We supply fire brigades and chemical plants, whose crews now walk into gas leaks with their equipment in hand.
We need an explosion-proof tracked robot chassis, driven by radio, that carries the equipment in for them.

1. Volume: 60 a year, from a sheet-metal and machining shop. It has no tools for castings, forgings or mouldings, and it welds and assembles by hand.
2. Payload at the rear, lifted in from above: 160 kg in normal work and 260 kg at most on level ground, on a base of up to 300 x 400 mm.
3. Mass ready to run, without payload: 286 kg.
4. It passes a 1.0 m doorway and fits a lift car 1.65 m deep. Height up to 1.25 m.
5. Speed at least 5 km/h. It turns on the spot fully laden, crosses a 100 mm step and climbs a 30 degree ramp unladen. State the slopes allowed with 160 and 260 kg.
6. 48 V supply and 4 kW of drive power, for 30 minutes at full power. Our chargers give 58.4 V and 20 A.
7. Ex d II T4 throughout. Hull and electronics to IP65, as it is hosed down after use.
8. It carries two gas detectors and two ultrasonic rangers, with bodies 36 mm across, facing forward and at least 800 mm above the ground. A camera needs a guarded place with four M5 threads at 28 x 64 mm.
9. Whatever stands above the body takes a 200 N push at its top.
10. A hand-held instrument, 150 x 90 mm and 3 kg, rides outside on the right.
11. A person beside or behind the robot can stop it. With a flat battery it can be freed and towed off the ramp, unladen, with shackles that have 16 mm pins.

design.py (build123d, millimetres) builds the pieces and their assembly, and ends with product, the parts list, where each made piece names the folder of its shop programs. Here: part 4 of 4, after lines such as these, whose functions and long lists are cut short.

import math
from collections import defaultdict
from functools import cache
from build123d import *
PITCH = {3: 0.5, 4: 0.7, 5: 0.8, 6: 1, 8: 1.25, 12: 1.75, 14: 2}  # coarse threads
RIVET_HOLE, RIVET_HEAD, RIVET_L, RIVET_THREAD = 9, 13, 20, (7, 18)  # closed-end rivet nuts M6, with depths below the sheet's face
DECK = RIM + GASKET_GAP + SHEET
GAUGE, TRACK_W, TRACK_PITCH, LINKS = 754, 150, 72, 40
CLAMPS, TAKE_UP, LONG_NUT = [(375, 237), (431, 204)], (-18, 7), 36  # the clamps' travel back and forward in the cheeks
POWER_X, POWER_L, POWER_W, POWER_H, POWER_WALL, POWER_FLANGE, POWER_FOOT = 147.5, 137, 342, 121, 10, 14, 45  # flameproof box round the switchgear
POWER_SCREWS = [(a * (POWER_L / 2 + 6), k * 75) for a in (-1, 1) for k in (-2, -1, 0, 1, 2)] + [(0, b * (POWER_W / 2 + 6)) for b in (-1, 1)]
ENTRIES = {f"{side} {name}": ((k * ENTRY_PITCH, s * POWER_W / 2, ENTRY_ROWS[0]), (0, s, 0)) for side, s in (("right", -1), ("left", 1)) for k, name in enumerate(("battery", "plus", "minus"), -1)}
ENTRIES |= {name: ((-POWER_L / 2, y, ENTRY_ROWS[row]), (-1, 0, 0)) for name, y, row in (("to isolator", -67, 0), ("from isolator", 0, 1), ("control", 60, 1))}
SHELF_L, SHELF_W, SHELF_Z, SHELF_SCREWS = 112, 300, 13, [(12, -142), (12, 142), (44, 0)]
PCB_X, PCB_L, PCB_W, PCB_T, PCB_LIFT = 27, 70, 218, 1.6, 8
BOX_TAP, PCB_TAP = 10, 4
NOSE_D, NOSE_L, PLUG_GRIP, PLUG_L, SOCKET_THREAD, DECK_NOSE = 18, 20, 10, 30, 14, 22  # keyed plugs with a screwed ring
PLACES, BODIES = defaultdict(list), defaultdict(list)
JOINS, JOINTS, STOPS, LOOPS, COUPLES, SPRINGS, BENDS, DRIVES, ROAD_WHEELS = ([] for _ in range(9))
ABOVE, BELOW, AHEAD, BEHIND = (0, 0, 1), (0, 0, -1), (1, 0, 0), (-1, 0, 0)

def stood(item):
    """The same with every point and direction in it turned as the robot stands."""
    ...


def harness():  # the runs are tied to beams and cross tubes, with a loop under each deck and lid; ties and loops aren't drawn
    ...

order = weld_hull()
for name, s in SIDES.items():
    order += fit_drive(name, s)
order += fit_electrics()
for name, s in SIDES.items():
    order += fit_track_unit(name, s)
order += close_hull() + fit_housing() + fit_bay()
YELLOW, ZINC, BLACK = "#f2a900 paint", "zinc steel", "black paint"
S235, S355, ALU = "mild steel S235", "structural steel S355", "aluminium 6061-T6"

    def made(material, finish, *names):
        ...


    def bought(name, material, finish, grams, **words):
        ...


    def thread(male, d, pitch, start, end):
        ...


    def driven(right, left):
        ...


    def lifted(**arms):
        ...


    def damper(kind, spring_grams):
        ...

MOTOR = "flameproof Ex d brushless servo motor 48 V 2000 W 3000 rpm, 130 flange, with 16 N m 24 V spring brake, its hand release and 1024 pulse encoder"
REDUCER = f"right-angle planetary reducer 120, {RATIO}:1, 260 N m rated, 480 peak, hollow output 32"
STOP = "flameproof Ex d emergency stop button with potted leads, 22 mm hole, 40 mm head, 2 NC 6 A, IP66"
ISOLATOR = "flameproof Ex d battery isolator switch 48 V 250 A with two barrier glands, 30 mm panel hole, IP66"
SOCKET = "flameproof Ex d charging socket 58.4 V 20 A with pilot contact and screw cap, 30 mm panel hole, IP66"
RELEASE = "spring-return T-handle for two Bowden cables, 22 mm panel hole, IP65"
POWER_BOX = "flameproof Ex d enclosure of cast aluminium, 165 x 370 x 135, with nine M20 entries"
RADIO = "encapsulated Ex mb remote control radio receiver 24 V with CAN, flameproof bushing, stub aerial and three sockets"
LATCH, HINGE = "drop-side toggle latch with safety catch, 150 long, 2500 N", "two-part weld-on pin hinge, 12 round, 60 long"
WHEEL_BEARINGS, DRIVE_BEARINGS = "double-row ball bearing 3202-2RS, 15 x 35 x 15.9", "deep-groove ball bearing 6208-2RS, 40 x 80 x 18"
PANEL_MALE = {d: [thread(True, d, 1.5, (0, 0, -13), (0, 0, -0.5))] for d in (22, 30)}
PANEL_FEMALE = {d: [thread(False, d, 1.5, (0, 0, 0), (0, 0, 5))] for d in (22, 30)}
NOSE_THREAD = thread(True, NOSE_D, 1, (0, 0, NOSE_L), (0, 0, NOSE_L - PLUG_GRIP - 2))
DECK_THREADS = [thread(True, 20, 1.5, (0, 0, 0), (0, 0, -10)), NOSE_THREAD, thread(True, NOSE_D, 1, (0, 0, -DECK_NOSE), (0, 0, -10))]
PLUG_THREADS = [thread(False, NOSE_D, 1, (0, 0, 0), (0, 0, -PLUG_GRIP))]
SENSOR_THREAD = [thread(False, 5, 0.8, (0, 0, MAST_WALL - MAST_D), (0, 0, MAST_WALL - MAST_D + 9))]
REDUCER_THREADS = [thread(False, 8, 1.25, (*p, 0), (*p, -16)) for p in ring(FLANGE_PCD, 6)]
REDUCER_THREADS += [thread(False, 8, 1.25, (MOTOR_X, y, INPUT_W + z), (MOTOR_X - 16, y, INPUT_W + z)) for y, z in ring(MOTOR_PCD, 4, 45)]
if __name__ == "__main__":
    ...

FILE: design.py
    POWER_THREADS = [thread(False, 6, 1, (*p, z), (*p, z - deep)) for points, z, deep in ((SHELF_SCREWS, SHELF_Z, 9), (POWER_SCREWS, POWER_H, POWER_FLANGE)) for p in points]
    POWER_THREADS += [thread(False, 20, 1.5, p, Vector(p) - Vector(way) * POWER_WALL) for p, way in ENTRIES.values()]

    product = {
        "name": "Explosion-proof tracked robot chassis",
        "yearly": 60,
        "pieces": {
            **made(S235, YELLOW, "Tub", "Tail plate", "Tow rib", "Nose frame", "Nose plate", "Deck beam", "Floor rail", "Drive doubler", "Cross tube", "Yoke", "Front deck", "Hood", "Hood side", "Hood side right",
                   "Housing shell", "Housing back", "Housing frame", "Brow", "Front cover", "Hatch", "Step pad", "Mast", "Mast cap", "Mast foot", "Roof doubler", "Shroud",
                   "Bay side left", "Bay side right", "Bay end", "Side lug", "Tailboard", "Tailboard rib", "Tailboard end", "End washer"),
            **made(S355, YELLOW, "Main deck", "Sill", "Bay deck", "Lashing eye", "Tow eye", "Guard", "Post", "Tray", "Hull stub", "Frame plate", "Roller tube", "Arm cheek", "Arm web", "Front cheek", "Slider plate", "Anvil",
                   "Front web", "Front boss", "Pivot boss", "Arm tube", "Slider tube", "Frame spacer", "Bolt collar"),
            **made("stainless steel 304", "stainless steel", "Clamp shim", "Pivot sleeve"),
            **made("stainless steel 304", YELLOW, "Pivot pin", "Pin flag"),
            **made(S355, ZINC, "Clamp spacer", "Tension block"),
            **made(S355, "bright steel", "Bearing spacer"),
            **made("steel C45", YELLOW, "Cartridge", "Sprocket hub"),
            **made("alloy steel 42CrMo4", YELLOW, "Sprocket"),
            **made("alloy steel 42CrMo4", "blackened steel", "Drive shaft", "Axle"),
            **made(ALU, BLACK, "Road wheel", "Roller", "Idler", "Hub cap", "Control box"),
            **made(ALU, "aluminium", "Box lid", "Switch shelf"),
            **made("foam", "black rubber", "Deck gasket", "Nose gasket", "Box gasket"),  # closed-cell EPDM
            **made("FR4", "green plastic", "Controller board"),
            "Cover screw": {"bought": "ISO4762 M6x12", "finish": YELLOW},
            "Deck screw": {"bought": "ISO4762 M6x20", "finish": YELLOW},
            "Short screw": {"bought": "ISO4762 M6x10", "finish": YELLOW},
            "Guard screw": {"bought": "ISO4762 M6x14", "finish": YELLOW},
            "Mast screw": {"bought": "ISO4762 M5x16"},
            "Foot screw": {"bought": "ISO4762 M6x25", "finish": YELLOW},
            "Small screw": {"bought": "ISO4762 M5x8", "finish": YELLOW},
            "Hatch screw": {"bought": "ISO4762 M3x8", "finish": YELLOW},
            "Mount screw": {"bought": "ISO4762 M5x6", "finish": ZINC},
            "Latch screw": {"bought": "ISO7380 M6x10", "finish": ZINC},
            "Cap screw": {"bought": "ISO7380 M4x12", "finish": ZINC},
            "Axle nut": {"bought": "ISO7040 M12", "finish": ZINC},
            "Pivot washer": {"bought": "ISO7089 M12", "finish": ZINC},
            "Frame bolt": {"bought": "ISO4762 M14x90", "finish": ZINC},
            "Flag screw": {"bought": "ISO4762 M6x8", "finish": ZINC},
            "Top eye bolt": {"bought": "ISO4762 M8x70", "finish": "blackened steel"},
            "Low eye bolt": {"bought": "ISO7380 M8x55", "finish": "blackened steel"},
            "Lock nut": {"bought": "ISO7040 M8", "finish": ZINC},
            "Clamp bolt": {"bought": "ISO4762 M8x55", "finish": ZINC},
            "Block screw": {"bought": "ISO4762 M8x16", "finish": "blackened steel"},
            "Tension screw": {"bought": "ISO4017 M12x100", "finish": ZINC},
            "Breather nut": {"bought": "ISO4035 M12x1.5", "finish": ZINC},
            "Sprocket screw": {"bought": "ISO4762 M8x30", "finish": YELLOW},
            "End bolt": {"bought": "ISO4017 M12x25", "finish": YELLOW},
            "Cartridge screw": {"bought": "ISO4762 M8x35"},
            "Motor screw": {"bought": "ISO4762 M8x25"},
            "Gear screw": {"bought": "ISO4762 M4x10"},
            "Shelf screw": {"bought": "ISO4762 M6x12"},
            "Rail screw": {"bought": "ISO4762 M6x20"},
            "Power lid screw": {"bought": "ISO4762 M6x25"},
            "Buffer": {"bought": "FOOT 10x3"},
            "Lid screw": {"bought": "ISO7380 M5x25", "finish": ZINC},
            "Box screw": {"bought": "ISO4762 M5x12"},
            "Radio screw": {"bought": "ISO7380 M4x12", "finish": ZINC},
            "Board screw": {"bought": "ISO4762 M3x6"},
            "Clinch nut M6": {"bought": "CLINCH M6", "finish": YELLOW},
            "Clinch nut M5": {"bought": "CLINCH M5", "finish": YELLOW},
            "Clinch nut M3": {"bought": "CLINCH M3", "finish": YELLOW},
            "Wall stud": {"bought": "STUD M6x16", "finish": YELLOW},
            "Gasket stop": {"bought": "ISO7089 M6", "finish": ZINC},
            "Flange seal": {"bought": "ORING 126x2"},
            "Radio seal": {"bought": "ORING 16x2"},
            "Track": bought(f"rubber track {TRACK_W} x {TRACK_PITCH} x {LINKS}, antistatic, with steel cords and forged links", "rubber", "#38363a rubber", 15500),
            **damper("Damper", 290),
            **damper("Heavy damper", 490),
            **damper("Front damper", 480),
            "Rivet nut": bought("closed-end rivet nut M6, flat head, knurled", "zinc steel", ZINC, 6, threads=[thread(False, 6, 1, (0, 0, -RIVET_THREAD[0]), (0, 0, -RIVET_THREAD[1]))]),
            "Driver nut": bought("serrated flange nut M6, class 8, zinc plated, DIN 6923", "steel, class 8", ZINC, 3.8, threads=[thread(False, 6, 1, (0, 0, 0), (0, 0, 6))]),
            "Spring pin": bought("slotted spring pin ISO 8752 5 x 24, heavy duty, 17.54 kN", "spring steel", "oiled spring steel", 2.193),
            "Wheel bearing inner ring": bought(WHEEL_BEARINGS, "bearing steel 100Cr6", "bright steel", 21),
            "Wheel bearing outer ring": bought(WHEEL_BEARINGS, "bearing steel 100Cr6", "bright steel", 45),
            "Drive bearing inner ring": bought(DRIVE_BEARINGS, "bearing steel 100Cr6", "bright steel", 115),
            "Drive bearing outer ring": bought(DRIVE_BEARINGS, "bearing steel 100Cr6", "bright steel", 255),
            "Pivot bush": bought("flanged composite bush 16 x 18 x 12, flange 24", "mild steel strip with sintered bronze and PTFE lining", "tin-plated steel", 6.29),
            "Front bush": bought("flanged composite bush 30 x 34 x 16, flange 42", "mild steel strip with sintered bronze and PTFE lining", "tin-plated steel", 31.29),
            "Shaft seal": bought("rotary shaft seal 40 x 62 x 7, type AS, nbr", "rubber", "black rubber", 27.1),
            "Circlip": bought("retaining ring for an 80 bore, DIN 472, 2.5 thick", "spring steel", "blackened spring steel", 24.4),
            "Hub key": bought("round-ended key DIN 6885, 10 x 8, 45 long", "steel C45", "bright steel", 27),
            "Quill key": bought("round-ended key DIN 6885, 10 x 8, 56 long", "steel C45", "bright steel", 34),
            "Reducer case": bought(REDUCER, "aluminium", "grey paint", 6800, threads=REDUCER_THREADS),
            "Reducer output": bought(REDUCER, "steel", "bright steel", 3200),
            "Reducer input": bought(REDUCER, "steel", "bright steel", 500),
            "Motor stator": bought(MOTOR, "aluminium", "black paint", 5200),
            "Motor rotor": bought(MOTOR, "steel", "bright steel", 2200),
            "Motor brake": bought(MOTOR, "steel", "dark grey paint", 1700),
            "Brake lever": bought(MOTOR, "steel", ZINC, 20),
            "Motor encoder": bought(MOTOR, "aluminium", "black paint", 200),
            "Battery": bought("LiFePO4 battery pack 48 V 60 Ah 200 A in a flameproof Ex d case, with BMS protection, thermistors, and a pilot relay and 30 A fuse in its charging port", "steel", "#24508f paint", 29000),
            "Power box": bought(POWER_BOX, "aluminium", "grey paint", 4900, threads=POWER_THREADS),
            "Power lid": bought(POWER_BOX, "aluminium", "grey paint", 2250),
            "Minus post": bought("insulated power post M8, 250 A", "pa6", "black plastic", 45),
            "Motor driver": bought("flameproof Ex d brushless servo driver 48 V, 50 A rated, 120 A peak, CAN, with precharge, thermal cut-back and barrier glands", "aluminium", "dark grey paint", 1600),
            "Contactor": bought("sealed DC contactor 250 A, coil 24 V 8 W", "pa6", "black plastic", 430),
            "Fuse holder": bought("sealed fuse holder with 200 A 80 V fuse", "pa6", "red plastic", 160),
            "Converter fuse": bought("sealed fuse holder with 15 A 80 V fuse", "pa6", "red plastic", 45),
            "Converter": bought("potted DC converter 48 V to 24 V 10 A 240 W, fused", "aluminium", "aluminium", 480),
            "Radio receiver": bought(RADIO, "aluminium", "dark grey paint", 300),
            "Radio socket": bought(RADIO, "brass", "nickel-plated", 18),
            "Gas detector": bought("flameproof Ex d gas detector head 24 V, 4-20 mA, sintered bronze face", "bronze", "#8a6238 paint", 120, threads=SENSOR_THREAD),
            "Ultrasonic ranger": bought("encapsulated Ex mb ultrasonic ranger 24 V, 4-20 mA, 4 m", "pa6", "dark grey plastic", 35, threads=SENSOR_THREAD),
            "Stop body": bought(STOP, "pa6", "black plastic", 60, threads=PANEL_MALE[22]),
            "Stop head": bought(STOP, "pa6", "red plastic", 14),
            "Stop nut": bought(STOP, "pa6", "grey plastic", 4, threads=PANEL_FEMALE[22]),
            "Isolator body": bought(ISOLATOR, "aluminium", "grey paint", 850, threads=[thread(True, 30, 1.5, (0, 0, -2), (0, 0, 10))]),
            "Isolator knob": bought(ISOLATOR, "pa6", "red plastic", 18),
            "Isolator nut": bought(ISOLATOR, "brass", "nickel-plated", 17, threads=PANEL_FEMALE[30]),
            "Charging socket": bought(SOCKET, "brass", "nickel-plated", 320, threads=PANEL_MALE[30]),
            "Socket nut": bought(SOCKET, "brass", "nickel-plated", 17, threads=PANEL_FEMALE[30]),
            "Release body": bought(RELEASE, "brass", "nickel-plated", 100, threads=PANEL_MALE[22]),
            "Release knob": bought(RELEASE, "pa6", "black plastic", 35),
            "Release nut": bought(RELEASE, "brass", "nickel-plated", 10, threads=PANEL_FEMALE[22]),
            "Box socket": bought("flameproof Ex d bulkhead socket M20 x 1.5, 14 thread, 4 poles 10 A, with potted leads, IP66", "brass", "nickel-plated", 55, threads=[thread(True, 20, 1.5, (0, 0, 0), (0, 0, -SOCKET_THREAD)), NOSE_THREAD]),
            "Six-pole box socket": bought("flameproof Ex d bulkhead socket M20 x 1.5, 14 thread, 6 poles 5 A, with potted leads, IP66", "brass", "nickel-plated", 55, threads=[thread(True, 20, 1.5, (0, 0, 0), (0, 0, -SOCKET_THREAD)), NOSE_THREAD]),
            "Deck socket": bought("flameproof Ex d bulkhead coupler M20 x 1.5, 4 poles 10 A, IP66", "brass", "nickel-plated", 65, threads=DECK_THREADS),
            "Plug": bought("flameproof Ex d keyed cable plug M18 x 1, 4 poles 10 A, IP66", "brass", "nickel-plated", 45, threads=PLUG_THREADS),
            "Six-pole socket": bought("flameproof Ex d bulkhead coupler M20 x 1.5, 6 poles 5 A, IP66", "brass", "nickel-plated", 65, threads=DECK_THREADS),
            "Six-pole plug": bought("flameproof Ex d keyed cable plug M18 x 1, 6 poles 5 A, IP66", "brass", "nickel-plated", 45, threads=PLUG_THREADS),
            "Box gland": bought("flameproof Ex d barrier cable gland M20 x 1.5, 12 thread, cable to 12 mm", "brass", "nickel-plated", 95, threads=[thread(True, 20, 1.5, (0, 0, 0), (0, 0, -12))]),
            "Mast gland": bought("brass cable gland M20 x 1.5, two-hole seal, IP68", "brass", "nickel-plated", 47, threads=[thread(True, 20, 1.5, (0, 0, 0), (0, 0, -7))]),
            "Tension nut": bought("coupling nut DIN 6334 M12 x 36", "zinc steel", ZINC, 56, threads=[thread(False, 12, PITCH[12], (0, 0, 0), (0, 0, LONG_NUT))]),
            "Bonded seal": bought("bonded seal M8, 8.7 x 14 x 1, nitrile, 400 bar", "zinc steel", ZINC, 0.6),
            "Gland nut": bought("brass lock nut M20 x 1.5 for cable glands", "brass", "nickel-plated", 6, threads=[thread(False, 20, 1.5, (0, 0, 0), (0, 0, 3.5))]),
            "Lid seal": bought("O-ring AS568-178, 247 x 2.62, nbr", "rubber", "black rubber", 5),
            "Breather": bought("sintered breather plug M12 x 1.5, IP66", "brass", "nickel-plated", 16, threads=[thread(True, 12, 1.5, (0, 0, 0), (0, 0, -10))]),
            "Board spacer": bought("hexagon standoff M3 x 8, male and female", "brass", "brass", 1.6, threads=[thread(True, 3, 0.5, (0, 0, 0), (0, 0, -PCB_TAP)), thread(False, 3, 0.5, (0, 0, PCB_LIFT), (0, 0, PCB_LIFT - 6))]),
            "Hinge pin half": bought(HINGE, S235, YELLOW, 31.8),
            "Hinge barrel half": bought(HINGE, S235, YELLOW, 18.6),
            "Latch base": bought(LATCH, "zinc steel", ZINC, 63),
            "Latch lever": bought(LATCH, "zinc steel", "#44422f paint", 92.9),
            "Latch bail": bought(LATCH, "zinc steel", ZINC, 24.8),
            "Catch plate": bought("slotted hook plate for drop-side toggle latch, 44 wide", "zinc steel", "#44422f paint", 28.4),
            "Strap": bought("antistatic strap of rubber-coated webbing, 25 x 2.5, 800 long, with cam buckle", "rubber", "black rubber", 67),
        },
        "bodies": dict(BODIES),
        "joins": JOINS,
        "joints": stood(JOINTS),
        "stops": STOPS,
        "loops": stood(LOOPS),
        "couples": COUPLES,
        "springs": stood(SPRINGS),
        "bends": BENDS,
        "rolls": stood({"along": AHEAD, "wheels": ROAD_WHEELS, "driven_by": ROAD_WHEELS[0][0]}),
        "drives": DRIVES,
        # The 30 degree slope is climbed empty: it sits back on its sprockets at 35 degrees, at 19 with 160 kg and at 14 with 260 kg ahead of the control box. The drivers ramp starts and reverse stops at 0.05 g and forward stops at 0.15 g; reverse is held to 0.5 km/h.
        "tools": [{"on": "Bay deck-1", "at": stood((-250, 0, DECK)), "payload_kg": 260}],
        "carries": [{"on": ["Bay deck-1"], "newtons": 2550}],
        # Ex d II T4: the hull only keeps the weather out. Every contact and stud lies in a flameproof case (battery, power box, isolator, drivers, motors, control box, plugs, buttons).
        # 48 V, 95 A rated and 190 A peak: battery, 200 A fuse, isolator and contactor in 35 mm2, and on to each driver in 25 mm2. Fuses, contactor and converter lie in the power box.
        # Charging: 58.4 V, 20 A, 2 x 4 mm2 and a pilot. The socket is dead until the charger's pilot closes the relay in the battery, whose BMS then bars the drives over CAN.
        # 24 V, 10 A: from the converter, which is fed behind the isolator through a 15 A fuse, to the controller in 2 x 1 mm2; the controller makes its own 3.3 V.
        # Each motor: its driver, 4 x 10 mm2. Each encoder: its driver's encoder plug. Each brake, 0.8 A, and the contactor's coil, 0.33 A: a switched output of the controller.
        # Stop buttons: two channels, each through all three buttons. One is the 24 V feed of these three outputs, so it opens the contactor and lets both brakes fall in;
        # the controller reads the other, switches the outputs off itself, and won't restart if the two disagree. Without power, the T-handle on the tail frees both brakes.
        # The leads of the housing's two buttons end in one six-pole plug: the feed runs from pole 1 through the side button to 5 and through the rear one to 2; the other channel from 3 by way of 6 to 4.
        # Poles 1 to 4 go on to a six-pole plug under the control box. There the feed runs from pole 1 through the housing's buttons to 5 and through the tail's to 2;
        # the other channel from 3 by way of 6 to 4. Poles 1 to 4 of that plug's socket lead to the controller.
        # Gas detectors and rangers: four 4-20 mA inputs, one plug a mast. CAN: controller, left driver, battery, right driver, terminated at both ends; the radio plugs into the controller.
        "cables": stood(harness()),
        "order": stood(order),
        "show": [
            {"move": driven(300, 300), "seconds": 1.2},
            {"move": driven(420, 420) | lifted(front=12), "seconds": 0.6, "steady": True},
            {"move": driven(540, 540) | lifted(front=0, middle=14), "seconds": 0.6, "steady": True},
            {"move": driven(660, 660) | lifted(middle=0, rear=14), "seconds": 0.6, "steady": True},
            {"move": driven(780, 780) | lifted(rear=0), "seconds": 0.6, "steady": True},
            {"move": driven(780, 420), "seconds": 1},
            {"move": driven(360, 0), "seconds": 1.4},
        ],
        "spec": {"size": [None, GAUGE + TRACK_W, None], "grams": 286000, "volts": 48, "watts": 4000, "ip": 65,  # hull and control box are sealed; housing, masts and bay only drain
                 "loads": [{"joint": "right drive", "newton_metres": DRIVES[0]["peak"]}]},
    }
